Hand-over after the customer visit

The customer builds garden machines for one large manufacturer and has to offer a lower price every year. They want a battery-powered robotic lawn mower for private gardens, 60,000 a year. Their aim is €260 ex works without the dock, falling 3% a year. Bearings and shaft seals must therefore be catalogue sizes that they can put out to tender again.

What it has to do:
- Mow a 500 m² lawn within an eight-hour day, with no boundary wire, also under trees and along walls.
- Run on 18 V for 1.2 hours per charge, at an average draw of 45 W.
- Cut at least 180 mm wide. The owner sets the height, at least from 25 to 50 mm, in steps of 10 mm or finer.
- Drive up and down slopes of 40%, and cross a 35 mm step with the cutter at its highest.

Limits:
- No more than 660 mm long, 420 mm wide and 320 mm high, to fit the dock's roof and the carton.
- No more than 11.5 kg, since owners carry it.
- IP46. People will hose it down.
- EN 50636-2-107. The blades must stand still within two seconds of a stop command or of being lifted.

What it must fit:
- The dock exists. The mower drives in nose first. Two sprung forks, 200 mm between centres and 153 mm above the ground, each close on a level metal edge 2 mm thick and at least 5 mm deep. They supply 21 V at 3 A.
- Dealers may add a self-powered tracking tag of 80 x 30 x 12 mm from outside, without opening the sealed housing.

The customer asked about service: blades, battery and wheels must come off with ordinary hand tools. Processes and suppliers are ours to choose.

**Design reasoning**

**What the garden asks of the machine**

I plan for 10.55 kg, or 103.5 N. On a 40% slope (21.8 degrees) 38.4 N pulls downhill. Grass adds about 14 N of rolling drag at a coefficient of 0.15. The wheels must push with 53 N.

At 0.4 m/s, a 200 mm cut with 20% overlap covers 230 m² an hour. So 500 m² takes 2.2 hours, or two runs with one charge between. At 45 W a run uses 54 Wh. A pack of 18 V and 4 Ah holds 72 Wh.

For knocks I take three times the mower's weight on one wheel, 310 N.

**Fitting wheels, cutter and caster into 660 mm**

Two driven wheels and one caster steer without a steering mechanism. Set end to end behind a 90 mm nose, 204 mm wheels, a 212 mm cutter guard and the caster's 147 mm turning circle need 653 mm before any tail or gap. That leaves nothing. The guard therefore reaches 80 mm in between the wheels, and the mower is 595 mm long.

The driven axle could sit at the tail. But the charging strips would then lie some 390 mm ahead of it, and one degree of heading error would move them 7 mm. With the axle 192 mm behind the nose they move 3 mm.

The price is a tendency to tip forward downhill. I estimate the centre of mass 74 mm behind the axle and 140 mm up, so it tips at atan(74/140) = 27.9 degrees. Two things decide this. One is a 12 mm steel plate of 0.5 kg over the caster, in the dry tray. Without it the centre would lie 62 mm behind the axle and 137 mm up, and the mower would tip at 24.3 degrees, only 2.5 more than the slope. The other is the 0.48 kg pack. Over the axle it would bring the centre 11 mm forward, and the mower would tip at 24 degrees. It stands upright behind the cutter instead.

**Driving on a wet slope**

Each wheel needs 26.5 N x 0.102 m = 2.7 N m. A stock 42 mm gear motor gives 0.4 N m at 340 rpm. Two spur stages of 15:45 turn that into 0.4 x 9 x 0.85 = 3.1 N m at 38 rpm, which is 0.4 m/s. The peak is 6 N m.

A motor with the whole ratio in its own head could sit in line with the axle. Its body would reach back to where the cutter's links begin, and the wheel would hang 69 mm outside the tub on the gearhead's bearings. With spur gears the motor lies 75 mm ahead of the axle, and the axle has two 6001 bearings of its own. This costs 9 mm of the tipping lever.

At peak torque the last gear pair carries 178 N. Its tooth root sees 178/(8 x 1.5 x 0.29) = 51 MPa, too much for moulded acetal over years, so the gears are sintered steel. The housings are glass-filled PBT, which hardly swells in damp, with bored bearing seats. They are symmetrical, so one pair of moulds serves both sides.

Uphill the driven wheels carry about 57% of the weight, so with the caster's drag they need a grip of 0.74. Smooth rubber on wet grass won't give that. The soft tyres carry 24 bars of spikes.

**A cutter that rises over bumps**

Three small blades swing on a disc, so they fold back from a stone. A 60 W motor drives it directly at 2,800 rpm.

The cutter must be adjustable and free to rise. Upright guides are the obvious way. With packed grass (friction 0.5) and a bump at the rim, 100 mm out, they need 100 mm of guide to avoid jamming. With 62 mm of travel they would end 31 mm inside the electronics tray. Lifting everything above would take the mower to 316 mm of the 320 allowed, and raise its centre of mass.

So the motor's cup hangs on two parallel links, 142 mm long and 40 mm apart. Two fingers on the upper one rest on a helical acetal cam under a knob. The knob turns 160 degrees for 20 to 60 mm, with a detent every 5 mm. From the highest setting the cutter can still rise 22 mm. Four pins with 0.05 mm of play each let the disc tilt 0.2/40, or 0.3 degrees.

A motor for the height would add a drive and a sensor. The price aim rules it out.

If the guard meets a stump, the wheels push at most 12/0.102 = 120 N. At the rim, 84 mm below the upper pins, that puts 120 x 84/40 = 250 N into the lower link.

**Keeping a hose out**

The main board, computing module and drive motors share one room: a tub, and a cover on a 3 mm silicone cord squeezed 23% by sixteen screws. Cast in aluminium with the same walls, tub and cover would weigh about 4.3 kg instead of 1.8, and the mower 13 kg. They are PP with 30% glass.

The computing module gives off 5 W. A die-cast heat sink carries this through the cover to fins outside.

Leads from outside end in four sealed M12 connectors, which a hand reaches through the wheel arches. The cutter's lead passes a grommet and hangs in a slack loop.

**Seeing without a wire**

Satellite positioning alone fails under trees and beside walls. Two cameras, 78 mm apart on one die-cast bar, see obstacles. A lidar tilted 45 degrees on the nose measures walls and trunks.

**Stopping and feeling**

The bumper floats on four springs. It yields at 10 N, reaches its stops at 31 N after 7 mm, and moves two magnets toward Hall sensors. The caster drops 4 mm when the tail is lifted, which moves another magnet. The stop cap and this lift sensor each have two channels. One tells the controller; the other clears a latch that shorts the windings of the cutter's motor at once, and those of the wheels' motors a second later. By then the controller has stopped the wheels at 1 m/s², which takes 0.4 s from full speed; shorted at once, they could tip the mower on a steep descent. Relays that close without current short the wheels' windings, so they stay shorted when the mower is switched off.

**Outer pieces at 60,000 a year**

At this volume moulds pay for themselves. Most weathered covers are ASA; the lid is PC. The skirt, which takes knocks in reverse, is 4 mm PP. The motor's cup is die-cast, since it must also carry heat away. The axles are stainless, because a seal lip runs on them.

**Assembly and service**

Connectors, cutter carrier and cam go into the tub first, then gearboxes and caster. Boards, looms and the steel plate go in from above, and the cover closes them in. The finished top is lowered on and held by six screws from below. Bumper, plugs, skirt, wheels, battery and hatch follow, and the blades come last. A wheel comes off with one nut under a snap-on cap, the pack with four screws, a blade with one.

**Check against the brief**

- Lawn of 500 m² in a day: met by calculation, about 3.5 of the eight hours, 1.3 of them for one charge of 4 Ah at 3 A. Along walls about 90 mm stay uncut, as the body is wider than the disc; the customer must be asked about this. Navigation without a wire is to be tested.
- 18 V, 45 W, 1.2 hours: met, 54 of 72 Wh.
- Cut: met, 200 mm wide (180 asked), 20 to 60 mm high (25 to 50) in 5 mm steps (10).
- Slope of 40%: torque is met, 3.1 against 2.7 N m; grip is to be tested, and 0.74 is needed. Downhill it stands with 6.1 degrees to spare, but must brake below 1.17 m/s². The controller keeps to 1 m/s². The stop latch can't meter its braking, and if the power fails, the relays short the wheels at once. So if the controller hasn't stopped the wheels first, a hard stop on the steepest descent may tip the mower. This is its weakest point, to be tested first. Before release the shorted windings' braking must be worked out; above 1.17 m/s² they need series resistors, which the model lacks.
- Step of 35 mm: to be tested. Pulling the caster up takes about 98 N, above the rated 60 N but below the 120 N peak, and needs a grip of about 1.3 from the spikes. Without the steel over the caster these would be about 80 N and 1.1. With 11 N of drag on the driven wheels (0.15 x 76 N) that leaves under a tenth of the peak, so the steel's amount has to be tested here. The driven wheels' own climb needs a grip of at least 1.15. A larger caster wheel would ease the pull; its size is to be settled by calculation before the moulds are cut.
- Size and mass: size is met, 595 x 380 x 285 mm within 660 x 420 x 320. The planned 10.55 kg is under 11.5, to be confirmed by weighing. That leaves 0.95 kg for the nose's sensor.
- IP46: to be tested. The tub's wall gives a little under the gearbox O-rings, which I expect to keep only 10 to 13% of squeeze. The wall there still needs stiffening ribs.
- EN 50636-2-107 and the two seconds: missed when only the nose is lifted, otherwise to be tested. A raised nose doesn't move the caster; the inertial sensor and the wheel currents must tell. Before release the nose therefore needs its own two-channel lift sensor on the latch; whether top, bumper or wheels move it has to be worked out, and it adds to the price.
- Dock: met, with 2 mm plated brass strips at 153 mm. They span the forks' centres, 100 mm off the middle, and stand about 10 mm clear of their carriers, where 5 is asked.
- Tracking tag: met, in a pocket about 86 x 34 mm at its back and at least 15 mm deep, for 80 x 30 x 12.
- Hand tools for blades, battery and wheels: met, with a 13 mm socket, a cross-head screwdriver and a flat one to prise off the wheel's cap.
- Catalogue bearings and shaft seals: met, 6001 and 608, 12 x 22 x 7 and 8 x 22 x 7.
- Price: not costed; whether €260 and the 3% a year can be held needs suppliers' quotes. Hand-set height, stock gear motors, shared left and right gearbox parts and moulded housings serve it.

There is no mechanical brake; switched off, only the gearing's drag and the shorted windings hold the mower on a slope. With these it can at most creep; whether it stands still on 40% is to be tested. If not, the drives need a holding brake. Rounded inside corners are missed on shell, bumper, pod foot and stop panel: sharp ones may crack in hard knocks. Which radius each corner can take beside its ribs and seats has to be worked out before the moulds are cut. The model has neither these radii nor the nose's lift sensor.

design.py (build123d, millimetres) builds the pieces and their assembly, and ends with product, the parts list, where each made piece names the folder of its shop programs. Its other words: bodies: what moves as one, the first standing still; joins: how the copies of a body hold; joints: a tree, each at 0 in the pose drawn; lifted: off the floor for this move; stops: copies that meet at the end of a range; loops: pins that close a linkage; couples: gears, screws, belts and cables; followers: pushed along until they touch; rolls: how it runs on the floor; springs: their two ends; cables: drawn only; order: each copy with the way it comes from, and how far; show: about six seconds of the product at work; along: threaded on before the wire is fixed; in_place: wound, tied or threaded where it sits; yearly: how many are made in a year; spec: the ratings, loads, sizes and flows of such a product; drives: what moves each axis; tolerances: datums, sizes and fits that matter, by piece. Part 1 of 4:

FILE: design.py
"""Robotic lawn mower: two driven front wheels, a caster, and a floating three-blade cutter."""

import math
from functools import cache
from itertools import accumulate

from build123d import *


def tan(degrees):
    return math.tan(math.radians(degrees))


def polar(radius, degrees):
    return radius * math.cos(math.radians(degrees)), radius * math.sin(math.radians(degrees))


def circle_of(radius, count, start=0.0):
    return [polar(radius, start + 360 * k / count) for k in range(count)]


def both(points):
    """Each place, and its twin on the other side of y = 0."""
    return [(p[0], side * p[1], *p[2:]) for p in points for side in ((-1, 1) if p[1] else (1,))]


def whole(half):
    """The closed outline of which half, from front to back, is one side."""
    return [(p[0], -p[1], *p[2:]) for p in half] + [p for p in half[::-1] if p[1]]


def oblong(x0, x1, y0, y1, radius=0.0):
    return [(x0, y0, radius), (x1, y0, radius), (x1, y1, radius), (x0, y1, radius)]


# Frame: x runs back from the nose, y across, z up from the lawn.
WALL, SKIRT_WALL = 3.0, 4.0  # shell and chassis mouldings; the skirt takes the knocks of reversing
SKIN = 2.5  # deck, panels and small mouldings
SEAM = 0.5  # gap between neighbouring covers
DRAFT, PIN_DRAFT = 1.0, 0.55
SHUT_OFF = 3.5  # the lean of an edge along which a mould's halves shut on each other
GATE_LAP, GATE_POCKET = 1.2, 0.6  # how far a gate laps onto a hidden face, and the depth of the pocket that takes its scar
COVE, ROOT = WALL / 2, 1  # radii of the inside corners between walls, and at the roots of ribs and bosses
LEAD_IN, TIGHT, BORE_STOCK = 0.5, 0.07, 0.5  # a seat's chamfer, by how much it is under size, and what is left in it for boring
HEM_Z = 58  # lower edge of bumper, shell and skirt
BELT_Z = 159  # seam between bumper and shell
AXLE_X, AXLE_Z = 192, 102

# Thread-forming screws for plastics (ISO 7049 sizes): pilot, clearance hole, boss, head, head height
ST = {2.9: (2.3, 3.3, 6.4, 5.5, 2.4), 3.5: (2.8, 4.0, 7.6, 6.6, 2.9), 4.2: (3.3, 4.8, 9.0, 8.0, 3.5)}

# Shell lines, one row for each station from nose to tail. Each row runs down the skin:
# deck edge (x, y), shoulder (x, y, z), character line (x, y, z), belly of the flank (y), rim (x, y, z).
SHELL_LINES = [
    ((79, 0), (67, 0, 225.5), (23, 0, 179), 0, (5, 0, 161)),
    ((80, 38), (68, 40, 225.5), (24, 46, 179), 0, (7, 52, 161)),
    ((82, 72), (71, 76, 225.5), (29, 91, 180), 0, (16, 98, 161)),
    ((89, 99), (79, 105, 225.5), (43, 119, 184), 0, (32, 131, 161)),
    ((104, 117), (98, 125, 225.5), (66, 133, 194), 0, (58, 158, 161)),
    ((124, 125), (121, 133, 225.5), (96, 140, 207), 1, (90, 182, 163)),
    ((145, 128), (144, 136, 225.5), (126, 145, 218), 1, (117, 183, 191)),
    ((167, 129), (167, 137, 226), (158, 149, 228), 0, (152, 182.5, 211)),
    ((193, 130), (193, 138, 226.5), (192, 150, 231.5), 0, (192, 182, 218)),
    ((226, 129), (226, 138, 225.5), (226, 150, 229), 0, (232, 182.5, 211)),
    ((262, 128), (262, 138, 222.5), (262, 149, 221), -3, (266, 183, 191)),
    ((298, 126), (298, 137, 221.5), (298, 147, 217.5), -4, (290, 184, 158)),
    ((330, 124), (330, 135, 221), (330, 145, 216.5), -3, (299, 186, 108)),
    ((358, 122), (358, 133, 220.5), (358, 143, 216), 0, (309, 183, 38)),
    ((388, 120), (388, 131, 220), (388, 140, 216), 0, (352, 173, 28)),
    ((424, 117), (424, 127, 219.5), (426, 136, 215.5), 0, (408, 163, 56)),
    ((462, 112), (464, 122, 219.5), (467, 131, 215.5), 0, (464, 149, 104)),
    ((495, 103), (501, 113, 219), (507, 122, 215), 0, (512, 135, 136)),
    ((519, 85), (531, 94, 219), (542, 103, 215), 0, (554, 115, 151)),
    ((531, 48), (547, 53, 219), (562, 58, 215), 0, (580, 64, 157)),
    ((534, 0), (551, 0, 219), (567, 0, 215), 0, (586, 0, 158)),
]
SEAT_Z, SEAT_X, SEAT_FALL = 229, 80, 0.8  # the deck's seat on the shell falls toward the tail
ARCH_R, ARCH_SPLAY = 112, 1.5
PILLAR_X = (360, 387)  # the seam of shell and skirt climbs between these
RAKE_Z, RAKE_X, RAKE = 135.5, 387, 11.2  # and then rises to the tail
BEVEL_PILLAR, BEVEL_RAKE, BEVEL_DEPTH = 15, 5, 1.7
TONGUE = (55, 60, 153)  # half widths and lower edge of the nose's tongue

# Skirt lines from the tail forward: top (x, y, z), waist (x, y, z), knuckle (x, y), hem (x, y).
SKIRT_LINES = [
    ((581, 0, 178), (559, 0, 150), (593, 0), (595, 0)),
    ((575, 61, 177), (555, 57, 150), (587, 66), (589, 67)),
    ((551, 111, 172), (536, 100, 148), (560, 118), (561.5, 119.5)),
    ((510, 129, 164), (505, 120, 144), (516, 141.5), (517, 143.5)),
    ((464, 139, 156), (463, 137, 136), (465, 153), (465, 156)),
    ((410, 149, 149), (410, 152, 126), (410, 158), (410, 162)),
    ((345, 157, 146), (345, 160, 122), (345, 165), (345, 169)),
    ((280, 161, 146), (280, 164, 122), (280, 169), (280, 173)),  # this row and the next only close the form
    ((150, 0, 146), (147, 0, 122), (142, 0), (137, 0)),
]
KNUCKLE_Z, WAIST_BLEND = 89, 5

# Bumper plan from the nose back: at the belt (x, y) and at the hem (x, y).
BUMPER_LINES = [((5, 0), (4, 0)), ((7, 52), (6, 54)), ((16, 98), (14, 100)), ((32, 130), (28, 131)), ((58, 157), (51, 160)), ((91, 181), (80, 184)), ((112, 193), (102, 198))]
BAND = [(-151, 0), (-151, 101, 22), (-124, 122, 22), (124, 122, 22), (151, 101, 22), (151, 0)]  # the raised band, (y, z)
BAND_RISE, BAND_BLEND, BAND_PROUD = 3.4, 11, 0.6
BUMPER_STATIONS = [0, 6, 12, 17, 21, *range(23, 39), 40, 42, 45, 48]  # 48ths of the way from nose to end; they crowd where the band ends
TWILL_PITCH, TWILL_DEEP = 7, 0.5  # its moulded twill, as plain diagonal grooves

# Deck: plan (x, y), and the crown's sections (x, height in the middle, fall at CROWN_Y).
DECK_PLAN = [(78, 0), (79, 38), (81, 72), (88, 100), (104, 118), (124, 126), (152, 130), (193, 131), (262, 129), (330, 125), (400, 120), (462, 113), (496, 104), (520, 86), (532, 48), (535, 0)]
CROWN = [(70, 234.5, 0), (110, 245, 10), (150, 251, 16), (190, 253.5, 18.5), (230, 254.7, 20.5), (270, 255, 22), (310, 255, 23), (350, 254.3, 24), (390, 252.6, 24), (430, 249.6, 22.5), (470, 245.4, 19.5), (510, 238.5, 12), (550, 227.5, 0)]
CROWN_Y = 130

# Covers
FLANGE = 20  # the shell reaches this far under the deck
PAD = 5  # from the deck's seat down to the heads of its screws
PANEL_PLAN = [(21, 0), (22, 46), (27, 92), (41, 120), (65, 135), (96, 142), (126, 143), (150, 140)]
PANEL_END = [(0, 0), (0, 170), (128, 170), (128, 143), (136, 134), (136, 104), (119, 76), (119, 0)]
HANDLE_PLAN = [(370, 135), (426, 130), (466, 125), (505, 116), (538, 98), (557, 56), (562, 0)]
HANDLE_X = (384, 394)
GRIP = oblong(538, 553, -35, 35, 3)
GRIP_Z, GRIP_TILT = 208, 12.5  # its floor, and the fall of the skin round it
SHELL_SCREWS = both([(165, 118), (260, 117), (355, 111)])  # into the deck
PANEL_SCREWS, FOOT_SCREWS = both([(101, 92)]), both([(103, 56)])
HANDLE_SCREWS = both([(420, 107), (503, 82)])
CHIN_SCREWS, CHIN_Z = both([(37, 48)]), 174  # shell lugs under the nose panel
RIM_Z = 190  # the tub's rim, on which the covers stand
FRONT_POSTS, SIDE_POSTS, REAR_POSTS = both([(71, 112)]), both([(326, 116)]), both([(470, 113)])
SKIRT_LUGS = both([(412, 123, 139), (540, 72, 150)])
LUG_WEB, LUG_GUSSET = (3.6, 2.2), (4, 1.5, 43)  # a shallow lug's rib at its boss and at its far end; a gusset's foot over the boss's face, its thickness there, and its lean
BRIDGE = [(-107, 222.6), (-100, 219.4), (100, 219.4), (107, 222.6), (107, 224.8), (99, 224.8), (95, 223), (-95, 223), (-99, 224.8), (-107, 224.8)]  # (y, z): ties the shell's sides together
BRIDGE_X, PEG_X, PEG_D, PEG_TOP = (342, 356), 351, 6.5, 231.5  # its peg locates the deck

# Charging strips, in slots between shell and bumper
STRIP = [(5, 76, 1), (8, 106, 40), (17, 130, 8), (38, 135, 2), (56, 118, 4), (46, 76, 4)]
STRIP_Z, STRIP_T = 152, 2
STRIP_SCREWS = [(37, 86), (47, 113)]
CARRIER = [(12, 62, 1), (15, 92, 30), (27, 124, 20), (48, 142, 1), (60, 122, 4), (50, 62, 4)]
SLOT = [(-144, 148, 8), (-157, 162), (157, 162), (144, 148, 8), (62, 148, 2), (57, 152.5, 2), (-57, 152.5, 2), (-62, 148, 2)]
NOTCH = [(-124, 40), (-122, 58), (-115, 66, 5), (115, 66, 5), (122, 58), (124, 40)]

# Hall sensors. From a magnet's face to the back of a board: far gives 8 mT at the sensors, near 25 mT; they switch at 15 mT, 2.3 from far
MAGNET, HALL_NEAR, HALL_FAR = (6, 3), 4.4, 8.4
HALL_HOLES, HALL_SOCKET, HALL_LEAD = 22, (11, 0), 2.5  # between a board's two holes; its socket; its lead
SENSOR_FLOOR, SENSOR_EAR_Z, SENSOR_SCREWS = 1, 8, both([(0, 22.5)])  # the case in which a board outside the tub is potted
HALL_PARTS_Z, RESIN_Z = 6.2, 10

# Bumper. It floats on four sprung posts. Two shelves on each side straddle a wing of the frame, 42 long, so that a low knock can't pitch it.
# A knock on a corner swings it 2 degrees about the far posts onto the near wing: its end then stays 1.6 off the spikes, and the near magnet has moved 3.8.
BUMP_POSTS = [(y, z) for z in (88, 116) for y in (-66, 66)]
BUMP_POST_D, BUMP_POST_PLAY, BUMP_SEAT_X, BUMP_TRAVEL, BUMP_STOP_Y = 9, 1, 12, 7, (16, 140)
FRAME_X, MAGNET_Y, MAGNET_Z = 26, 46, 110
BUMP_END_X, BUMP_BOARD_X = FRAME_X + WALL, FRAME_X + 11
BUMP_MAGNET_X, BUMP_MAGNETS = BUMP_BOARD_X - HALL_FAR, [(side * MAGNET_Y, MAGNET_Z) for side in (-1, 1)]
WING_X, WING_Y, WING_Z, WING_HALF = (30, 60), (100, 134, 146), 104, 14  # its root and its tip, which is the outer stop
SHELF_X, SHELF_Y, SHELF_T, SHELF_PLAY = 72, 85, 1.3, 0.3

# Skirt
GROOVES = [(77.5, 456), (70.5, 460.5), (63.5, 465)]  # lower edge and rear end
GROOVE_H, GROOVE_DEPTH = 3.6, 1.2
LABEL, LABEL_DEPTH = oblong(-48, 48, 65, 82, 3), 0.6  # the sunk field for the warning label
PORT = oblong(-46, 46, 103, 143, 7)
PORT_FACE = [(552, 165.6), (595, 87.3)]  # the sloping face of its frame, (x, z)
BAY_X = 549

# Deck, lid and stop panel
TRAY = [(122.5, 44, 20), (130, 78, 20), (130, 91, 10), (180, 101, 200), (420, 86, 300), (494, 77, 32)]
TRAY_Z = 226
LID_END_X = 342
LID_FRONT = [(143, 67.2), (133, 67.25), (133, 87.5), (141, 90), (183, 110)]  # its corners swing clear of the tray's
HINGE_X, HINGE_Z, HINGE_D, LID_OPEN = 137, 240, 6, 108.7  # the open lid leans on the camera pod
HINGE_BLOCK, HINGE_SCREWS, CHEEK_Y = (10, 66.8), (14, 50), (67.3, 71.8)
LID_RIB_X = (146.5, 170)  # two ribs carry a push on the open lid across to its pins
CATCH_AT, CATCH_GAP = (331.5, 0), 0.3  # two magnets hold the lid shut with 5 N, against its own 0.6
FOOT = oblong(60, 120, -70, 70, 22)
KNOB_X, KNOB_D, KNOB_TURN, KNOB_STEPS = 252, 56, 160, 8
KEYPAD, KEYPAD_Z = oblong(290, 339, -62, 62, 5), 244
KEYS = [(312, y) for y in (-36, -18, 0, 18, 36)]
MEMBRANE, MEMBRANE_T = oblong(297, 326, -50, 50, 4), 0.15
KEY_HOLE, KEY_HIGH = 15, 9.5  # the film over a hole takes 1.4 N, the switch under it 1.6
KEY_SCREWS, KEY_BOARD_Z, KEY_SOCKET = both([(301, 52), (326, 52)]), KEYPAD_Z - KEY_HIGH - 0.2, (313.5, 50)
KEY_COVER_Z, KEY_VENT = TRAY_Z - SKIN, (KEY_SOCKET[0], -KEY_SOCKET[1])
STOP_X, STOP_CAP, STOP_TOP, STOP_DOME = 415, (46, 86, 74, 9), 268.5, 260  # long, wide in front and behind, corner
STOP_BEZEL_Z = 255
STOP_FOOT_Z, STOP_WELL_Z, STOP_POSTS = 253, 247, both([(STOP_X, 24)])
STOP_PANEL_SCREWS = both([(360, 72), (468, 56)])
RAIN_X, RAIN_Z, RAIN_Y = 482, 246.5, 4
RAIN_PIN_Z = RAIN_Z - 8.5

# The stop cap rides on a wide hinged lever, so that its magnet sinks 4.1 wherever it is pressed
LEVER_X, LEVER_Z, LEVER_HALF, LEVER_PIN = 364, STOP_WELL_Z - 2 * SKIN, 51.6, (5, 59)  # its pins' diameter, and where they end
STOP_HEEL = (STOP_X + STOP_CAP[0] / 2 - LEVER_X, STOP_FOOT_Z - LEVER_Z)  # the cap's rear edge, which meets the well's floor
STOP_TILT = round(math.degrees(math.atan2(*STOP_HEEL[::-1]) - math.asin((STOP_WELL_Z - LEVER_Z) / math.hypot(*STOP_HEEL))), 1)
STOP_BOARD_Z = TRAY_Z - SKIN + SENSOR_EAR_Z
STOP_MAGNET_Z = STOP_BOARD_Z + HALL_FAR

# Camera pod: x across, y up, z back from its window, which looks down by POD_TILT
POD_TILT = 10
POD = Plane((73.5, 0, 265), x_dir=(0, 1, 0), z_dir=(math.cos(math.radians(POD_TILT)), 0, math.sin(math.radians(POD_TILT))))
POD_SEAM, POD_FLOOR, POD_WALL = 5, -20, 2.2
POD_SECTIONS = [(POD_SEAM, [(56, 19, 10), (70, -9, 7), (62, POD_FLOOR, 5)]), (32, [(53, 11.5, 9), (66.5, -9, 7), (59.5, POD_FLOOR, 5)]), (41, [(56, -5.5, 3), (60, -10, 3), (57, -14, 3)])]
LENS_X, LENS_Y = 39, 0.5
WINDOW_IN, WINDOW_T = 3.4, 1.8
WINDOW_GATE = (0, POD_SECTIONS[0][1][0][1] - WINDOW_IN)  # behind the window's upper edge
BAR_Z, BAR_SCREW_X, BAR_THREAD, CAMERA_SCREW = 19, 20, (8, 10), 7.5
NECK = oblong(81, 105, -36, 36, 6)

# Lidar: x across, y up the nose, z along its axis
LIDAR = Plane((46, 0, 203.5), x_dir=(0, -1, 0), z_dir=(-1, 0, 1))
LIDAR_D, LIDAR_PROUD, COLLAR_D = 39, 12.5, 47.5
LIDAR_DISH = (56, 1.5)  # the dished ring round its collar
LIDAR_SEAT, LIDAR_SCREWS = -18.5, circle_of(29.5, 3, 30)
HOLDER_SCREWS, HOLDER_Z = both([(58, 42)]), 192.5

# Chassis
TUB = whole([(80, 96, 7), (478, 96, 50), (545, 46, 25)])
TUB_FLOOR_Z, TUB_STEP_X, TRAY_FLOOR_Z = 62, 205, 175  # a deep box in front, a shallow tray over cutter and caster
TRAY_COVE = 2  # under the tray, and in the bends of the wheel wells
PROW_X, PROW_Z = 100, 78  # the floor rises round the motors toward the nose
RIM_T, RIM_OUT = 4, 8
SEAL_AT, SEAL_WIDE, SEAL_DEEP, SEAL_ROOT, SEAL_HIGH = 3, 3.2, 2.3, 0.5, 3  # groove and cord; the cord is squeezed 23%
COVER_Z = 204
COVER_SCREWS = both([(70, 42), (81, 107), (172, 107), (258, 107), (345, 107), (432, 107), (510, 86), (556, 22)])  # close enough to keep the cover down on the cord
COVER_EAR = 10  # width of the ears for these screws, on cover and tub
CHANNEL_Y = 49.6  # the walls that carry the cutter's links
CHANNEL = [(203, 95), (245, 95), (430, 125), (528, 152), (528, 180), (203, 180)]
WELL_X, WELL_Y, WELL_TIP = (243, 384), 128, 1.6  # the wall behind each wheel steps out round the cutter
BATTERY_X, BATTERY, BAY_Z = 443, (24, 112, 77), 103  # behind the cutter, the pack helps the steel to keep the caster down on a falling slope of 40%
BAY_TOP, BAY_BOX = BAY_Z + BATTERY[2] + 2.8, oblong(BATTERY_X - 25, BATTERY_X + 25, -70, 70, 10)
HATCH_SCREWS = both([(BATTERY_X + x, 41) for x in (-21, 21)])
HATCH_T, HATCH_SEAL_AT, BATTERY_PAD, PAD_T = 4.5, 3.3, oblong(-10, 10, -14, 14, 3), 4  # the pads are squeezed 30%
PACK_PLUG, PACK_PLUG_Z, PACK_BLADES = oblong(-6, 6, -11, 11, 1.5), BAY_TOP + 8.5, (-7, -2, 7)  # the blades' uneven pitch keys the pack
PACK_PLUG_SCREWS = both([(BATTERY_X, 17)])
FRAME_SCREWS = both([(91, 20), (91, 42)])
FRAME_WIDE, FRAME_TOP, FRAME_NOTCH = 82, 148, [(62, 49, 3), (90, 47), (90, 61), (62, 59, 3)]  # the notch passes the sensors' leads
MAIN_BOARD, MAIN_Z = oblong(85, 199, -75, 75, 4), 157
MAIN_SCREWS = both([(90, 62), (170, 50)])
PCB_T = 1.6
KEY_BOARD, HALL_BOARD = oblong(296, 333, -57, 57, 3), oblong(-9, 17, -15.5, 15.5, 2)
COMPUTER_X, COMPUTER, COMPUTER_Z = 348, (84, 72), 193
COMPUTER_SCREWS = both([(COMPUTER_X - 38, 24), (COMPUTER_X + 38, 24)])
CHIP, HEAT_PAD, HEAT_PAD_ROOM = (18, 2), 2, 1.5  # the processor, and the pad on it, squeezed 25%
CHIP_TOP = oblong(-CHIP[0] / 2, CHIP[0] / 2, -CHIP[0] / 2, CHIP[0] / 2)
SPREADER, SPREADER_FOOT_D, FIN_TOP, FIN_Y = (120, 92), 22, 13, (3.7, 11, 19, 27, 35, 43)  # 0.035 m2 outside the sealed room: 5 W warm it by 25 K
SPREADER_SCREWS, SPREADER_THREAD = both([(-15, FIN_Y[1]), (15, FIN_Y[1])]), (7, 8.5)
FACE_RING_GROOVE = (47.8, 53.2, 1.5)  # for an O-ring 48 x 2
SPEAKER_AT, SPEAKER_Z, SPEAKER_D, SPEAKER_EARS, SPEAKER_RIM = (368, 72), 185, 36, 46, 1.2
SPEAKER_SCREWS = [(SPEAKER_AT[0] + side * SPEAKER_EARS / 2, SPEAKER_AT[1]) for side in (-1, 1)]
SPEAKER_GASKET, GASKET_ROOM = (32, SPEAKER_D, 1.5), 1  # squeezed 33%
VENT_AT = (435, 55)
CUTTER_GROMMET, CAP_GROMMET = (404, 0), (8, 0)
GROMMET_HOLE, MOTOR_GROMMET_HOLE, TWIN_Y = 9, 18, 1.3  # each hole passes the plugs of its lead, on which the grommet is already threaded
LOOP_ROOM, LOOP_ROOM_Z = oblong(312, 386, -12, 12, 8), 186  # a dome in the tray clears the cutter's lead when it floats
SOCKETS = {"nose": (103, -33.25), "bumper": (103, 35.75), "left drive": (122, -56), "right drive": (122, 56), "battery": (154, 61), "lift": (191, -50), "cutter": (189, -27), "computer": (191, 22), "deck": (191, 53)}  # on the main board; only the two drives, which are wired alike, share a kind of plug
BULKHEADS = {"nose": (101, -1), "deck": (141, 1), "cameras": (141, -1), "bumper": (101, 1)}  # x and side of the sealed connectors in the tub's walls, which a hand reaches through the wheel arches
BULKHEAD_Z, BULKHEAD_D, BULKHEAD_TAIL, BULKHEAD_NOSE = 174, 12, -14, 11.5
BULKHEAD_FLANGE, BULKHEAD_RING = -WALL * (1 + tan(DRAFT)), 13  # the wall's inside, and the bore of the O-ring that lies on it
PLUG_Z, PLUG_ELBOW = WALL + 1, (22, 22)  # where an angled plug begins; its outlet along and across the connector's axis

# Drive: x along the gear train, z outward from the tub's side, origin on the axle
DRIVE_Y = 96
PINION_TEETH, WHEEL_TEETH, MODULES, GEAR_WIDE = 15, 45, (1, 1.5), 8
IDLER_X = -MODULES[1] * (PINION_TEETH + WHEEL_TEETH) / 2
MOTOR_X = IDLER_X - MODULES[0] * (PINION_TEETH + WHEEL_TEETH) / 2
STAGE_Z = (6.5, 15.5)
CASE_SPLIT, CASE_ROOM = 14, 25
CASE_LOBES = (33, 40)  # round the motor and round the axle
CASE_EARS, EAR_Z = both([(-71, 43), (-32, 43)]), 10
CASE_SCREWS = both([(-98, 28.2), (-50, 39), polar(CASE_LOBES[1] + 3.3, 60)])  # evenly round the cover's seal
MOTOR_D, MOTOR_LONG, MOTOR_SCREWS, SPIGOT_D = 42, 82, circle_of(16, 4, 45), 47
RING_SEAL = (1.5, 1.15)  # a small cord and the depth of its groove: squeezed 23%
JOURNAL_D, STUB_D = 12.01, 11.95  # ground for the bearings; turned for seal and wheel
AXLE_D, GEAR_SEAT_D, GEAR_FLAT, COLLAR_AXLE_D, WHEEL_FLATS = 12, 16, 6.2, 17, 10  # the gear's two flats bear 44 MPa at peak torque
FLAT_ROOM, CRUSH_R, CRUSH, CRUSH_PITCH = 0.07, 0.5, 0.03, 4.4  # four crush ribs in the wheel's hub take up the room at its flats
BEARING_6001, BEARING_608 = (12, 28, 8, 17.1), (8, 22, 7, 12.5)  # bore, outside, width, inner ring
BEARING_Z, LIP_SEAL_Z = (3.5, CASE_ROOM), 35
WHEEL_SEAT_Z, AXLE_END_Z = (46, 70), 83
IDLER_PIN, IDLER_PLAY = (6, 28, 2.6), 0.05  # diameter, length, foot; it is captive between blind holes in case and cover

# Wheel: z outward from its middle
WHEEL_Y, WHEEL_R, ROOT_R, WHEEL_HALF = 165, 102, 86.5, 20
RIM_R, TRIM_R = 83, (74.5, 77.5)
SPIKES, SPIKE_PITCH, SPIKE_BASE, SPIKE_TIP = 24, 15, (13, 8.5), (4.8, 4.4)  # bars of two and of three spikes take turns
WEB_Z = 2
COVER_BOSSES = circle_of(52, 5, 54)
DISH_Z, TRIM_Z = (11.5, 20), (17.5, 21.5)  # the cover is hollow toward its middle
HUB_R, HUB_Z, CAP_R, CAP_TOP = 31, 16, 21.5, 23

# Cutter, at the greatest cutting height
CUT_X, CUT_Z, CUT_R, LIFT, FLOAT = 320, 60, 100, 40, 22
BLADE, BLADE_HOLE, BLADE_END = (35, 18, 0.6), 6.3, 9
BLADE_R = round(math.sqrt(CUT_R**2 - (BLADE[1] / 2) ** 2) - BLADE[0] + BLADE_END, 1)
DISC_R, DISC_Z, HUB_SCREWS = 86, CUT_Z + 1, circle_of(15, 3, 60)
SHIELD_R, SHIELD_Z, SHIELD_SCREWS = 106, 73, circle_of(26, 3)
GUARD_Z, COMB_GAP, COMB_SLOTS, COMB_ARC = (CUT_Z - 3, CUT_Z + 3), 8, 17, 112  # the shield's rim reaches below the blades; in front and behind it is a comb
CUP_R, CUP_Z = 32, (84, 138)
CUP_SCREWS = [polar(36.5, a) for a in (-132, -33, 33, 132)]  # spread round the O-ring, between the links and clear of the cup's ears
CUP_THREAD, SHIELD_THREAD = (10, 13), (10.5, 12)  # M3 in the cup, for its cap and for the shield: depths tapped and drilled
CUTTER_MOTOR, CUTTER_SCREWS, SPINDLE_END_Z = (50, 44), circle_of(19, 4, 45), 66
CUTTER_PILOT, SPINDLE_SEAT = (18, 2), (22, 8)  # the motor's spigot and the seal's seat; both are bored in one set-up
LINK_X, LINK_Z, LINK_Y, PIN_D = (219, 361), (104, 144), (34, 42), 6
PIN_PLAY = 0.05  # in reamed holes: the disc hangs level within 0.3 degrees
PIN_HALF = (54.2, 42.7)  # to the inner faces of the clips
CAM_R, CAM_Z, FINGER_R, SHAFT_D, KNOB_Z = (25, 28), LINK_Z[1] - 19, 4, 16, (212, 245)
FINGER_AT = (KNOB_X - LINK_X[0], 0)
CHIMNEY_D, CHIMNEY_Z, CHIMNEY_RING = 23.8, COVER_Z - WALL, (21, 2, 3)  # it carries the cover under the knob; O-ring, squeezed 22% sideways, and its room
RING_LEAD, RING_LEAD_ANGLE, RING_LEAD_R = 2, 18, 0.5  # the lead-ins over which that ring slides, on the chimney's end and in the cover's sleeve (ISO 3601-2)
CHIMNEY_SEAT_Z = CHIMNEY_Z - RING_LEAD - CHIMNEY_RING[2]
DETENT_R, BALL_D, DETENT = 26.5, 5, (2, 1.5)  # a notch's half width and depth

# Caster
SWIVEL_X, TRAIL, CASTER_R, CASTER_HALF = 508, 25, 47.5, 20
TREAD_FLANGE, TREAD_ROOT, TREAD_GRIP = 1.8, 0.8, 0.2  # the rim's flanges, the radius at their roots, and by how much the tread is stretched
STEM_D, STEM_BEND, STEM_OUT, STEM_Z, STEM_END = 8, 12, 33, (108, 143), 26
STEM_THREAD_Z = 131  # below it the plain shank takes the bending
LIFT_BOARD_Z = 185
SLEEVE_D, SLEEVE_Z, CASTER_DROP = 12, (121, 124, LIFT_BOARD_Z - HALL_NEAR), HALL_FAR - HALL_NEAR
BUSH_SEAT, SLEEVE_PLAY = 14, 0.15  # bored H7 for both bushes in one pass; the sleeve still drops freely when they swell
SOCKET_Z, SOCKET_SCREWS = (125, 164), both([(SWIVEL_X - 14, 38), (SWIVEL_X + 14, 38)])
BALLAST, BALLAST_SCREWS = whole([(522, 20, 2), (484, 20, 2), (484, 84, 4), (539, 43, 20)]), both([(494, 62), (530, 26)])  # steel over the caster, notched round the lift sensor's board
BALLAST_Z, BALLAST_T, BALLAST_SEAT = 186, 12, 8  # its underside, its thickness, and what is left under its screws' heads

# Springs: wire, outside, active coils, free length, fitted length
BUMPER_SPRING = (0.8, 12, 3.5, 17.5, FRAME_X - BUMP_SEAT_X)
STOP_SPRING = (0.8, 11, 4.5, 20, STOP_TOP - 6 - STOP_WELL_Z)
DETENT_SPRING = (0.7, 4.6, 7, 12, 9.45)
BALL_Z = KNOB_Z[0] + DETENT[1] - BALL_D / 2 * math.hypot(1, DETENT[1] / DETENT[0])

# Bought units
CAMERA_BOARD, CAMERA_LENS = 20, (14, 13)
CASTER_BEARING_Y = 8
PAD_Y = 38


def outline(corners, grow=0.0, z=0.0):
    """A polygon of corners (x, y, radius), moved outward by grow."""
    spots = [Vector(c[0], c[1], z) for c in corners]
    hand = math.copysign(1, sum(a.cross(b).Z for a, b in zip(spots, spots[1:] + spots[:1])))
    runs = []
    for k, (spot, corner) in enumerate(zip(spots, corners)):
        come, go = (spot - spots[k - 1]).normalized(), (spots[(k + 1) % len(spots)] - spot).normalized()
        spot = spot + Vector(come.Y + go.Y, -come.X - go.X) * (hand * grow / (1 + come.dot(go)))
        turn = math.atan2(come.cross(go).Z, come.dot(go))
        if len(corner) < 3 or not corner[2]:
            runs.append([spot])
            continue
        radius = max(corner[2] + grow * math.copysign(1, turn * hand), 0.3)
        leg = radius * abs(math.tan(turn / 2))
        runs.append([spot - come * leg, spot + (go - come).normalized() * (math.hypot(radius, leg) - radius), spot + go * leg])
    edges = []
    for run, following in zip(runs, runs[1:] + runs[:1]):
        edges += [Edge.make_three_point_arc(*run)] if len(run) > 1 else []
        edges.append(Edge.make_line(run[-1], following[0]))
    return Wire(edges)


def block(corners, z0, z1, draft=0.0, grow=0.0, on=Plane.XY):
    """An outline drawn at z0 and raised or sunk to z1; it narrows on its way by draft."""
    if not draft:
        return on.location * Solid.extrude(Face(outline(corners, grow, z0)), (0, 0, z1 - z0))
    return on.location * Solid.make_loft([outline(corners, grow, z0), outline(corners, grow - abs(z1 - z0) * tan(draft), z1)], ruled=True)


def rod(d, z0, z1, at=(0, 0), draft=0.0, on=Plane.XY):
    """A round of diameter d at z0 that runs to z1; it narrows on its way by draft."""
    foot = Plane((at[0], at[1], z0), x_dir=(1, 0, 0), z_dir=(0, 0, z1 - z0))
    high = abs(z1 - z0)
    return on.location * (Solid.make_cone(d / 2, d / 2 - high * tan(draft), high, foot) if draft else Solid.make_cylinder(d / 2, high, foot))


def turned(corners, on=Plane.XY):
    """A body of revolution about z, from corners (radius, z, corner radius)."""
    return on.location * Solid.revolve(Plane.XZ.location * Face(outline(corners)), 360, Axis.Z)


def across(corners, grow=0.0, half=260):
    """A side profile of corners (x, z, radius), run right across the mower."""
    return block(corners, -half, half, grow=grow, on=Plane.XZ)


def boss(size, at, mouth, root, on=Plane.XY):
    """A screw boss with its face at mouth, which widens toward its root."""
    return rod(ST[size][2], mouth, root, at, -0.6, on)


def pilot(size, at, mouth, floor, on=Plane.XY):
    return rod(ST[size][0], mouth, floor, at, PIN_DRAFT, on)


def clearance(size, at, z0, z1, on=Plane.XY):
    return rod(ST[size][1], z0, z1, at, 0, on)


def press_bore(d, mouth, floor, at=(0, 0), stock=0.0, draft=0.0):
    """A seat with a lead-in chamfer at its mouth; stock is left on its diameter."""
    return rod(d - stock, mouth, floor, at, draft) + rod(d + 2 * LEAD_IN, mouth, mouth + math.copysign(LEAD_IN + stock / 2, floor - mouth), at, 45)


def magnet_pocket(mouth, end, at, on=Plane.XY):
    """A seat that leaves a magnet flush with its mouth; a thinner core hollows the post behind it."""
    return rod(MAGNET[0] + 0.1, mouth, mouth + math.copysign(MAGNET[1], end - mouth), at, on=on) + rod(MAGNET[0] - 1, mouth, end, at, 0.5, on)


def paced(row):
    """Spline parameters for a row of points: the root of each step's length."""
    return [0, *accumulate(math.dist(a, b) ** 0.5 for a, b in zip(row, row[1:]))]


def ring(row, pace):
    """A fair curve through one side's points and their twins. A row that ends on y = 0 closes smoothly, another by a straight line."""
    points = [Vector(p) for p in row]
    twins = [Vector(p.X, -p.Y, p.Z) for p in points]
    if abs(points[-1].Y) > 1e-6:
        curve = Edge.make_spline(twins[:0:-1] + points, parameters=[-t for t in pace[:0:-1]] + pace)
        return [curve, Edge.make_line(points[-1], twins[-1])]
    speeds = [points[1].Y / pace[1], -points[-2].Y / (pace[-1] - pace[-2])]
    return [Edge.make_spline(side, [Vector(0, way * v, 0) for v in speeds], parameters=pace, scale=False) for side, way in ((points, 1), (twins, -1))]


def fair(half, z0, z1, grow=0.0, draft=0.0):
    """An upright body on a fair plan (x, y), drawn at z0; it narrows toward z1 by draft."""
    def level(z, out):
        points = [Vector(*p) for p in half]
        line = [Vector(half[1][0], -half[1][1]), *points, Vector(half[-2][0], -half[-2][1]) if not half[-1][1] else points[-1]]
        ways = [((b - p).normalized() + ((p - a).normalized() if (p - a).length else Vector())).normalized() if (b - p).length else (p - a).normalized() for a, p, b in zip(line, points, line[2:])]
        hand = math.copysign(1, half[-1][0] - half[0][0])
        return Wire(ring([(p.X - w.Y * out * hand, p.Y + w.X * out * hand, z) for p, w in zip(points, ways)], paced(half)))

    return Solid.make_loft([level(z0, grow), level(z1, grow - abs(z1 - z0) * tan(draft))], ruled=True)


def sunk(rows, depth, flat_top=False):
    """A net of rows, top row first, moved inward by depth square to its surface and mitred at its creases. The last row stays level."""
    rows, out = [[Vector(p) for p in row] for row in rows], []
    hand = math.copysign(1, rows[0][-1].X - rows[0][0].X)
    for i, row in enumerate(rows):
        twin = lambda p: Vector(p.X, -p.Y, p.Z)
        line = [twin(row[1]), *row, twin(row[-2]) if abs(row[-1].Y) < 1e-6 else row[-1] * 2 - row[-2]]
        moved = []
        for k, p in enumerate(row):
            along = (line[k + 2] - p).normalized() + (p - line[k]).normalized()
            downs = [rows[j + 1][k] - rows[j][k] for j in (i - 1, i) if 0 <= j < len(rows) - 1]
            normals = [along.cross(down).normalized() * hand for down in downs]
            way = (normals[0] + normals[-1]) / (1 + normals[0].dot(normals[-1]))
            if i == len(rows) - 1 or not i:
                way = Vector(0, 0, 1) if flat_top and not i else Vector(way.X, way.Y, 0) / (way.X**2 + way.Y**2)
            moved.append(tuple(p - way * depth))
        out.append(moved)
    return out


def hull(rows, creases, pace):
    """A solid whose skin runs through a net of rows; it is smooth between the rows named as creases, and flat at top and bottom."""
    rings, faces = [ring(row, pace) for row in rows], []
    marks = [0, *creases, len(rows) - 1]
    for a, b in zip(marks, marks[1:]):
        for side in (0, 1):
            faces += Shell.make_loft([Wire([r[side]]) for r in rings[a : b + 1]], ruled=b - a == 1).faces()
    return Solid(Shell(faces + [Face(Wire(rings[0])), Face(Wire(rings[-1]))]))


def between(a, b, share):
    return tuple(u + (v - u) * share for u, v in zip(a, b))


def ramp(value):
    """0 below 0, 1 above 1, and a soft step between."""
    value = min(max(value, 0), 1)
    return value * value * (3 - 2 * value)


def cut(*tools):
    """Takes solids out of the part that is being built."""
    add(list(tools), mode=Mode.SUBTRACT)


def keep(tool):
    add(tool, mode=Mode.INTERSECT)


def creases(part, hand, where):
    """The sharp edges of a part whose middles lie where asked: those that stand out (hand 1), or its inside corners (hand -1)."""
    sides = {}
    for face in part.faces():
        for edge in face.edges():
            if where(middle := edge @ 0.5):
                sides.setdefault(edge, []).append((face.normal_at(middle), edge % 0.5))
    return [edge for edge, found in sides.items() if len(found) == 2 and hand * found[0][0].cross(found[1][0]).dot(found[0][1]) > 0.5]


def rounded(body, radius, end):
    """A body with the edges of its bottom (end 0) or its top (end -1) rounded."""
    return body.fillet(radius, body.edges().group_by(Axis.Z)[end])


def inside_corners(builder, where=lambda middle: True):
    return creases(builder.part, -1, where)


def outside_edges(builder, where=lambda middle: True):
    return creases(builder.part, 1, where)


def strip(a, b, wide, radius=0.0):
    """The corners of a bar from a to b."""
    side = (Vector(*b) - Vector(*a)).normalized().cross(Vector(0, 0, wide / 2))
    return [(p.X, p.Y, radius) for p in (Vector(*a) + side, Vector(*b) + side, Vector(*b) - side, Vector(*a) - side)]


def rib(a, b, tip, root, wide=1.6, on=Plane.XY):
    """A rib from a to b that is wide at its tip and thickens toward its root."""
    return block(strip(a, b, wide), tip, root, -0.55, on=on)


def coved_rib(a, b, tip, floor, wide=1.6):
    """A rib from a to b that stands on a level wall, and has a cove along each side of its root."""
    way, sunk_in = Vector(*b) - Vector(*a), math.copysign(1, floor - tip)
    root, level = wide / 2 + abs(floor - tip) * tan(PIN_DRAFT), floor + 0.03 * sunk_in
    half = [(wide / 2, tip, 0), (root, level, ROOT), (root + ROOT + 0.2, level, 0), (root + ROOT + 0.2, floor + sunk_in, 0)]
    return block(half + [(-u, z, r) for u, z, r in half[::-1]], 0, way.length, on=Plane(a, x_dir=(-way.Y, way.X, 0), z_dir=way))


def wedge(rails):
    """A solid of three sides between three curves."""
    sides = [Face.make_surface_from_curves(rails[k - 1], rails[k]) for k in range(3)]
    return Solid(Shell(sides + [Face(Wire.make_polygon([rail @ end for rail in rails])) for end in (0, 1)]))


def lofted(levels, ruled=True):
    """A loft through (corners, grow, z)."""
    return Solid.make_loft([outline(*level) for level in levels], ruled=ruled)


def seat_z(x):
    return SEAT_Z - (x - SEAT_X) * tan(SEAT_FALL)


def rake_z(x):
    return RAKE_Z + (x - RAKE_X) * tan(RAKE)


def above_seat(lift=0.0):
    return across([(0, seat_z(0) + lift), (620, seat_z(620) + lift), (620, 320), (0, 320)])


@cache
def shell_form(depth=0.0):
    """The body of the grey shell, or what lies depth under its skin."""
    rows = [[(*s[0], seat_z(s[0][0])) for s in SHELL_LINES], [s[1] for s in SHELL_LINES]]
    for share in (0, 0.25, 0.5, 0.75, 1):
        rows.append([(x, y + 4 * share * (1 - share) * s[3], z) for s in SHELL_LINES for x, y, z in [between(s[2], s[4], share)]])
    rows.append([(x + z * tan(2) * (x - 300) / 300, y * (1 + z * tan(1.5) / 180), 0) for x, y, z in rows[-1]])
    pace = paced([between(s[2], s[4], 0.4) for s in SHELL_LINES])
    if depth:
        rows = sunk(rows, depth, flat_top=True)
    return hull(rows, (1, 2, 6), pace)


@cache
def skirt_form(depth=0.0):
    columns = []
    for top, waist, knuckle, hem in SKIRT_LINES:
        knuckle, hem = (*knuckle, KNUCKLE_Z), (*hem, HEM_Z)
        a, b = (between(waist, end, WAIST_BLEND / math.dist(waist, end)) for end in (top, knuckle))
        columns.append([(*top[:2], 195), top, a, between(between(a, b, 0.5), waist, 0.5), b, knuckle, between(knuckle, hem, 1.3)])
    rows = list(zip(*columns))
    return hull(sunk(rows, depth) if depth else rows, (1, 2, 4, 5), paced(rows[4]))


@cache
def bumper_net():
    """Points and outward normals of the bumper's lines, and how far its skin rises from each: the band stands on a soft step."""
    belt, hem = (ring([(*s[k], 0) for s in BUMPER_LINES], paced([s[0] for s in BUMPER_LINES]))[0] for k in (0, 1))
    stations = [(belt @ t, hem @ t, belt % t, hem % t) for t in (0.5 + k / 96 for k in BUMPER_STATIONS)]
    band, rows = Face(outline(BAND)), []
    for z in range(166, 45, -4):
        share, row = 1 - (1 - (BELT_Z - z) / (BELT_Z - 46)) ** 3, []
        for high, low, high_way, low_way in stations:
            p, way = Vector(between(high, low, share)), Vector(between(high_way, low_way, share))
            out = Vector(-way.Y, way.X if row else 0)
            row.append((Vector(p.X, p.Y if row else 0, z), out, BAND_RISE * ramp(1 - band.distance_to((p.Y + out.Y * BAND_RISE, z, 0)) / BAND_BLEND)))
        rows.append(row)
    return rows


@cache
def bumper_form(depth=0.0):
    rows = [[tuple(p + out * (rise - depth)) for p, out, rise in row] for row in bumper_net()]
    return hull(rows, (), BUMPER_STATIONS)


@cache
def band_form():
    """The body whose front is the band's face."""
    rows = [[tuple(p + out * (BAND_RISE + BAND_PROUD)) for p, out, _ in row] for row in bumper_net()[::5]]
    return hull(rows, (), BUMPER_STATIONS)


@cache
def crown(depth=0.0):
    """All that lies under the deck's crowned top, or depth below it."""
    sections = []
    for x, high, fall in CROWN:
        side = high - depth - fall * (150 / CROWN_Y) ** 2
        corners = [(x, 150, side), (x, 150, 190), (x, -150, 190), (x, -150, side)]
        sections.append(Wire([Edge.make_bezier(corners[-1], (x, 0, 2 * (high - depth) - side), corners[0]), *(Edge.make_line(a, b) for a, b in zip(corners, corners[1:]))]))
    return Solid.make_loft(sections)


def height(form, at):
    """Where the top of a form lies over a place."""
    return max(point.Z for point, _ in form.find_intersection_points(Axis((at[0], at[1], 0), (0, 0, 1))))

def arch_profile():
    """The wheel arch: a half circle on legs that splay. The shell's mould shuts along the rear one."""
    leans = ((1, SHUT_OFF), (-1, ARCH_SPLAY))
    knee = [Vector(AXLE_X + way * x, AXLE_Z + z) for way, lean in leans for x, z in [polar(ARCH_R, lean)]]
    foot = [Vector(p.X + way * (p.Y + 20) * tan(lean), -20) for p, (way, lean) in zip(knee, leans)]
    return Wire([Edge.make_line(foot[0], knee[0]), Edge.make_three_point_arc(knee[0], (AXLE_X, AXLE_Z + ARCH_R), knee[1]), Edge.make_line(knee[1], foot[1]), Edge.make_line(foot[1], foot[0])])


def arch():
    return Solid.extrude(Plane.XZ.offset(-260).location * Face(arch_profile()), (0, -520, 0))


def skirt_side(pillar=0.0, rake=0.0):
    """The side profile of the skirt, with its pillar edge moved forward and its top edge up."""
    slope = (PILLAR_X[1] - PILLAR_X[0]) / (RAKE_Z - HEM_Z)
    corner = RAKE_Z + rake - pillar * tan(RAKE)
    return [(PILLAR_X[0] - pillar - 80 * slope, HEM_Z - 80), (PILLAR_X[0] - pillar + (corner - HEM_Z) * slope, corner, 22 + rake), (660, rake_z(660) + rake), (660, HEM_Z - 80)]


def panel_room(grow=0.0):
    """The nose panel's place, cut straight down through the shell."""
    return fair(PANEL_PLAN, 160, 240, grow - 0.5, -0.6) & block(whole(PANEL_END[1:-1]), 150, 250, -0.6, grow - 0.7)


def handle_room(grow=0.0):
    front = whole([(HANDLE_X[0], 100), (HANDLE_X[0], 124), (HANDLE_X[1], 133), (HANDLE_X[1], 150), (600, 150)])
    return fair(HANDLE_PLAN[::-1], 130, 240, grow - 0.9, -0.6) & block(front, 120, 250, -0.6, grow - 1)


def under_deck():
    return fair(DECK_PLAN, 200, 240, -FLANGE - 0.4, -DRAFT)


def seat_pads(places):
    return [rod(10, seat_z(x) - PAD, seat_z(x) - 1, (x, y), -3) for x, y in places]


def seat_holes(places):
    return [clearance(3.5, at, 215, 235) for at in places]


def bevel():
    """A cutter for the facet that runs along the shell's edge above the skirt."""
    form, slope = shell_form(), (PILLAR_X[1] - PILLAR_X[0]) / (RAKE_Z - HEM_Z)

    def path(pillar, rake):
        edges = outline(skirt_side(pillar, rake)).edges()
        arc = edges.filter_by(GeomType.CIRCLE)[0]
        spots = [(PILLAR_X[0] - pillar + (z - HEM_Z) * slope, z) for z in (48, 70, 92, 110)] + [(p.X, p.Y) for p in (arc @ t for t in (0.1, 0.5, 0.9))]
        rays = [((x, 0, z), (0, 1, 0)) for x, z in spots + [(x, rake_z(x) + rake) for x in (418, 440, 465, 490)]]
        rays += [((490, 0, rake_z(490) + rake), (x, y, x * tan(RAKE))) for x, y in (polar(1, a) for a in (80, 70, 60, 50, 40, 27, 14, 0))]
        return [max(form.find_intersection_points(Axis(*ray)), key=lambda hit: hit[0].dot(Vector(ray[1]))) for ray in rays]

    corners = []
    for (crease, out), (seam, _) in zip(path(BEVEL_PILLAR, BEVEL_RAKE), path(0, 0)):
        facet = (seam - out * BEVEL_DEPTH - crease).normalized()
        low = seam - out * BEVEL_DEPTH + facet * 2
        corners.append([crease - facet * 6, low, low + out * 9])
    corners += [[Vector(p.X, -p.Y, p.Z) for p in c] for c in corners[-2::-1]]
    pace = paced([tuple(c[1]) for c in corners])
    rails = [Edge.make_spline(list(rail), parameters=pace) for rail in zip(*corners)]
    return wedge(rails)


def below_shell():
    """What is trimmed off the shell's form: the bumper's place, the arches, the hem and the skirt's place."""
    tongue = block([(-TONGUE[1], BELT_Z + 1), (-TONGUE[0], TONGUE[2], 2), (TONGUE[0], TONGUE[2], 2), (TONGUE[1], BELT_Z + 1)], -40, 30, on=Plane.YZ)
    return [across([(-40, -10), (150, -10), (150, BELT_Z), (-40, BELT_Z)]) - tongue, arch(), across([(150, -10), (620, -10), (620, HEM_Z), (150, HEM_Z)]), across(skirt_side())]


def shell_lugs():
    """Bosses that hang on ribs from the shell's wall: (place, toward the wall, face, top, screw)."""
    lugs = [(at, (0, at[1]), CHIN_Z - 8, CHIN_Z, None) for at in CHIN_SCREWS]
    lugs += [((x, y), (x - 40, y * 1.25), STRIP_Z + STRIP_T, 172, 3.5) for x, y in both(STRIP_SCREWS)]
    lugs += [((x, y), (x + 4, y * 1.4), RIM_Z, 206, 4.2) for x, y in REAR_POSTS]
    return lugs + [((x, y), (x + (x > 500) * 32, y * 1.4), z, z + 38, 3.5) for x, y, z in SKIRT_LUGS]


def lug_end(at, wall, top):
    """The way from a lug's boss to the wall, where the level top of its rib ends, and the normal of the opening there."""
    way = (Vector(*wall) - Vector(*at)).normalized()
    opening = (panel_room if at[0] < AXLE_X else handle_room)(SEAM / 2)
    edge, out = max(opening.find_intersection_points(Axis((*at, top), way)), key=lambda hit: hit[0].dot(way))
    fall = height(shell_form(WALL), tuple(edge)) - 1 - top
    return way, edge - out * (fall * tan(SHUT_OFF - 0.6)), out


def lug_room(at, wall, top):
    """The room over a lug, which widens upward; where its end meets the lug's rib, that runs on as a gusset up to the skin."""
    way, foot, out = lug_end(at, wall, top)
    spot, along, side = Vector(*at), out.cross(Vector(0, 0, 3)), way.cross(Vector(0, 0, 5.5))
    corners = [foot + along, spot + side, spot + side - way * 5.5, spot - side - way * 5.5, spot - side, foot - along]
    return block([(p.X, p.Y) for p in corners], top - 0.5, 240, -SHUT_OFF)


def lug_web(at, wall, tip, top):
    """Thickens a shallow rib toward its boss, against the torque of the screw."""
    (way, foot, _), (thick, thin) = lug_end(at, wall, top), LUG_WEB
    spot, end, side = Vector(*at), foot - way * 0.3, way.cross(Vector(0, 0, 0.5))
    return block([(p.X, p.Y) for p in (spot + side * thick, end + side * thin, end - side * thin, spot - side * thick)], tip, top - 0.5, -PIN_DRAFT)


def lug_gusset(at, wall, face):
    """The rib of a boss that hangs far below the shell; it is trimmed with the shell's edge, and slopes up clear of the skirt."""
    lift, thick, lean = LUG_GUSSET
    return rib(at, wall, face + lift, 235, thick) & rod(ST[3.5][2] - 1, face + lift, 236, at, -lean)


def make_shell():
    tall, low, webs = [], [], []
    for at, wall, face, top, screw in shell_lugs():
        tip = max(face, rake_z(wall[0]) + 7 if at[0] > 400 else BELT_Z + 1)
        tall.append(lug_gusset(at, wall, face) if tip - face > top - tip else rib(at, wall, tip, 235))
        low += [tall[-1] - lug_room(at, wall, top) if at[0] > AXLE_X else rib(at, wall, tip, top - 0.5), boss(screw or 3.5, at, face, top)]
        if at in both(STRIP_SCREWS) + REAR_POSTS:
            webs.append(lug_web(at, wall, tip, top))
    with BuildPart() as room:
        add(shell_form(WALL))
        cut(*tall)
        cut(*seat_pads(SHELL_SCREWS), *[boss(4.2, at, RIM_Z, seat_z(at[0]) - 1) for at in SIDE_POSTS])
    with BuildPart() as shell:
        add(shell_form())
        cut(bevel())
        cut(room.part)
        cut(*below_shell(), under_deck())
        cut(panel_room(SEAM / 2) - low)
        cut(handle_room(SEAM / 2) - low)
        add([*webs, *[boss(screw or 3.5, at, face, top) for at, _, face, top, screw in shell_lugs()], block(BRIDGE, *BRIDGE_X, on=Plane.YZ), rod(PEG_D, BRIDGE[1][1] + 1, PEG_TOP, (PEG_X, 0), DRAFT)])
        cut(*[pilot(screw, at, face, top) if screw else clearance(3.5, at, face, top) for at, _, face, top, screw in shell_lugs()],
            *[rod(4.2, z + 14, z + 39, (x, y), -0.6) for x, y, z in SKIRT_LUGS],
            *seat_holes(SHELL_SCREWS), *[hole for at in SIDE_POSTS for hole in (pilot(4.2, at, RIM_Z, RIM_Z + 15), rod(4.6, RIM_Z + 15, 235, at, -PIN_DRAFT))])
    return shell.part


def make_nose_panel():
    posts = [(3.5, at, CHIN_Z) for at in CHIN_SCREWS] + [(4.2, at, RIM_Z) for at in FRONT_POSTS] + [(3.5, at, HOLDER_Z) for at in HOLDER_SCREWS]
    with BuildPart() as room:
        add(shell_form(WALL))
        cut(*[boss(size, at, face, 235) for size, at, face in posts], *seat_pads(PANEL_SCREWS + FOOT_SCREWS))
    with BuildPart() as panel:
        add(shell_form() & panel_room(-SEAM / 2))
        cut(room.part)
        cut(*[pilot(size, at, face, height(shell_form(WALL), at) - 1.5) for size, at, face in posts])
        cut(*seat_holes(PANEL_SCREWS + FOOT_SCREWS), block(oblong(90, 125, -9, 9, 5), 215, 235))  # the cameras' cable
        cut(rod(COLLAR_D + 1, -8, 8, on=LIDAR))
        cut(turned([(0, -LIDAR_DISH[1]), (COLLAR_D / 2, -LIDAR_DISH[1]), (LIDAR_DISH[0] - COLLAR_D / 2, LIDAR_DISH[1]), (0, LIDAR_DISH[1])], LIDAR))
    return panel.part


def make_handle_cover():
    middle = (GRIP[0][0] + GRIP[1][0]) / 2
    skin = Pos(middle, 0, height(shell_form(WALL), (middle, GRIP[2][1]))) * Rot(0, GRIP_TILT, 0) * Pos(-middle, 0, 0)
    with BuildPart() as cup:  # the grip's back, which flares into the skin
        add(rounded(block(GRIP, GRIP_Z - SKIN, 230, -3, SKIN - 1.2), SKIN / 2 + SKIN, 0))
        add(skin * block(GRIP, -1.4, 1.5, -68, 1))
        fillet(inside_corners(cup, lambda p: p.Z < 219), SKIN / 2)
    with BuildPart() as room:
        add(shell_form(WALL))
        cut(cup.part, *seat_pads(HANDLE_SCREWS))
    with BuildPart() as cover:
        add(shell_form() & handle_room(-SEAM / 2))
        cut(room.part)
        cut(under_deck())
        cut(rounded(block(GRIP, GRIP_Z, 230, -3, -1), SKIN / 2, 0), *seat_holes(HANDLE_SCREWS))
    return cover.part


def twill():
    """V cutters that run across the band at 45 degrees."""
    field, cutters = Face(outline(BAND, -2)) & Face(outline(oblong(-200, 200, HEM_Z - 4, BELT_Z))), []
    for y in range(-25 * TWILL_PITCH, 23 * TWILL_PITCH, TWILL_PITCH):
        for line in (field & Edge.make_line((y + 50, 40), (y - 50, 140))).edges():
            hits = [band_form().find_intersection_points(Axis((-20, p.X, p.Y), (1, 0, 0))) for p in (line @ (k / 5) for k in range(6))]
            rails = [Edge.make_spline([hit[0][0] + Vector(step) * TWILL_DEEP for hit in hits], parameters=list(range(6))) for step in ((1, 0, 0), (-4, 3, 3), (-4, -3, -3))]
            cutters.append(wedge(rails))
    return cutters


def wing_half(x):
    """Half the height of a wing of the frame; it tapers forward, like the room between the shelves."""
    return WING_HALF - (SHELF_X - x) * tan(PIN_DRAFT)


def shelves(side):
    """The two ribs that stiffen and guide one end of the bumper, and the stop between them."""
    level = wing_half(SHELF_X) + SHELF_PLAY + SHELF_T / 2
    stop = rib((side * BUMP_STOP_Y[1], WING_Z - level), (side * BUMP_STOP_Y[1], WING_Z + level), WING_X[1] - BUMP_TRAVEL, 0, 2, Plane.YZ)
    return [stop, *[rib((side * SHELF_Y, WING_Z + way * level), (side * 200, WING_Z + way * level), SHELF_X, 0, SHELF_T, Plane.YZ) for way in (-1, 1)]]


def make_bumper():
    face = Plane.YZ
    with BuildPart() as room:
        add(bumper_form(WALL))
        cut(*[rod(BUMP_POST_D, BUMP_END_X, 0, at, -0.5, face) for at in BUMP_POSTS], *[rod(9, BUMP_MAGNET_X, 0, at, -0.6, face) for at in BUMP_MAGNETS])
        cut(*shelves(-1), *shelves(1))
        cut(*[rib((y - 5, z), (y + 5, z), FRAME_X - BUMP_TRAVEL, 0, on=face) for y, z in [(math.copysign(BUMP_STOP_Y[0], y), z) for y, z in BUMP_POSTS]])  # inner stops
        cut(*[rib((y - u, z - v), (y + u, z + v), BUMP_SEAT_X, 0, on=face) for y, z in BUMP_POSTS for u, v in ((7, 0), (0, 7))])  # spring seats
    slab = band_form() & block(BAND, -5, 60, 0.6, on=face)
    grooved = [side for side in slab.cut(Compound(twill())).faces() if side not in slab.faces()]
    with BuildPart() as bumper:
        add(bumper_form())
        add(slab)
        cut(room.part)
        cut(arch(), block(SLOT, 70, -10, -0.6, on=face))
        cut(*[pilot(4.2, at, BUMP_END_X, 9, face) for at in BUMP_POSTS], *[magnet_pocket(BUMP_MAGNET_X, 7, at, face) for at in BUMP_MAGNETS])
        add(Solid(Shell([*bumper.faces().sort_by(Axis.X)[1:], *grooved])), clean=False, mode=Mode.REPLACE)  # the twill takes the place of the band's plain face
        keep(across([(-10, HEM_Z + 0.5), (120, HEM_Z - 0.7), (120, BELT_Z - 0.3), (-10, BELT_Z - 1.5)]))
        cut(block(NOTCH, 40, -10, -0.6, on=face))
    return bumper.part


def behind_port(shift=0.0):
    (x0, z0), (x1, z1) = PORT_FACE
    return across([(x0 + shift, z0), (x1 + shift, z1), (640, z1), (640, z0)])


def make_skirt():
    with BuildPart() as room:
        add(skirt_form(SKIRT_WALL))
        cut(*[block(strip((x - 6 * (x > 500), y - math.copysign(6, y)), (x + 30 * (x > 500), y * 1.4), 16, 5), z, z - WALL) for x, y, z in SKIRT_LUGS])
    with BuildPart() as grooves:
        add([across([(350, z), (x, z), (x - 2.2, z + GROOVE_H), (350, z + GROOVE_H)]) for z, x in GROOVES])
        cut(skirt_form(GROOVE_DEPTH))
    with BuildPart() as skirt:
        add(skirt_form())
        add(block(PORT, 600, 540, -2, 3, Plane.YZ) - behind_port())
        cut(room.part)
        cut(grooves.part, block(LABEL, 600, 570, 1, on=Plane.YZ) - skirt_form(LABEL_DEPTH))
        keep(across(skirt_side(), -SEAM))
        cut(across(oblong(100, 620, 0, HEM_Z)))
        cut(block(PORT, 600, 545, 1, on=Plane.YZ), *[clearance(3.5, (x, y), z - WALL - 1, z + 1) for x, y, z in SKIRT_LUGS])
    return skirt.part


def make_module_bay():
    """The pocket in the tail for a radio module or tracking tag."""
    with BuildPart() as bay:
        add(block(PORT, 600, BAY_X, 1, -0.3, Plane.YZ))
        add(block(PORT, 600, 550, 0, 1.2, Plane.YZ) & behind_port())
        cut(behind_port(2.2))
        cut(block(PORT, 600, BAY_X + 2, 1, -2.3, Plane.YZ))
    return bay.part


def make_charging_strip():
    with BuildPart() as plate:
        extrude(Face(outline(STRIP)), STRIP_T, (0, 0, 1))
        with Locations(*STRIP_SCREWS):
            Hole(ST[3.5][1] / 2)
    return plate.part


def make_left_carrier():
    return mirror(make_right_carrier(), Plane.XZ)


def make_right_carrier():
    """Backs a charging strip, and closes the slot behind it."""
    low, high = STRIP_Z - WALL, BELT_Z - 1
    with BuildPart() as carrier:
        add(block(CARRIER, low, high, DRAFT))
        add(block([(4, 63, 3), (5, 75, 1), (20, 75), (20, 63)], low, high - 1, DRAFT))
        cut(block(STRIP, STRIP_Z, high + 1, -DRAFT, 0.3))
        cut(block(CARRIER, STRIP_Z, high + 1, -DRAFT, -SKIN), block([(7, 65.5, 1), (7.6, 72.5, 1), (22, 72.5, 1), (22, 65.5, 1)], STRIP_Z, high + 1, -DRAFT))
        cut(*[clearance(3.5, at, low, high) for at in STRIP_SCREWS])
    return carrier.part


def deck_body(depth=0.0):
    return fair(DECK_PLAN, 215, 270, 0.4 - depth, 2) & crown(depth)


def deck_posts(places):
    return [boss(3.5, (x, y), seat_z(x) + 0.03, 262) for x, y in places]


def deck_pilots(places, face=None):
    return [pilot(3.5, at, face or seat_z(at[0]) - 1, height(crown(1.4), at)) for at in places]


def tray(grow=0.0, floor=TRAY_Z):
    return block(whole(TRAY), floor, 270, -DRAFT, grow - (248 - floor) * tan(DRAFT))
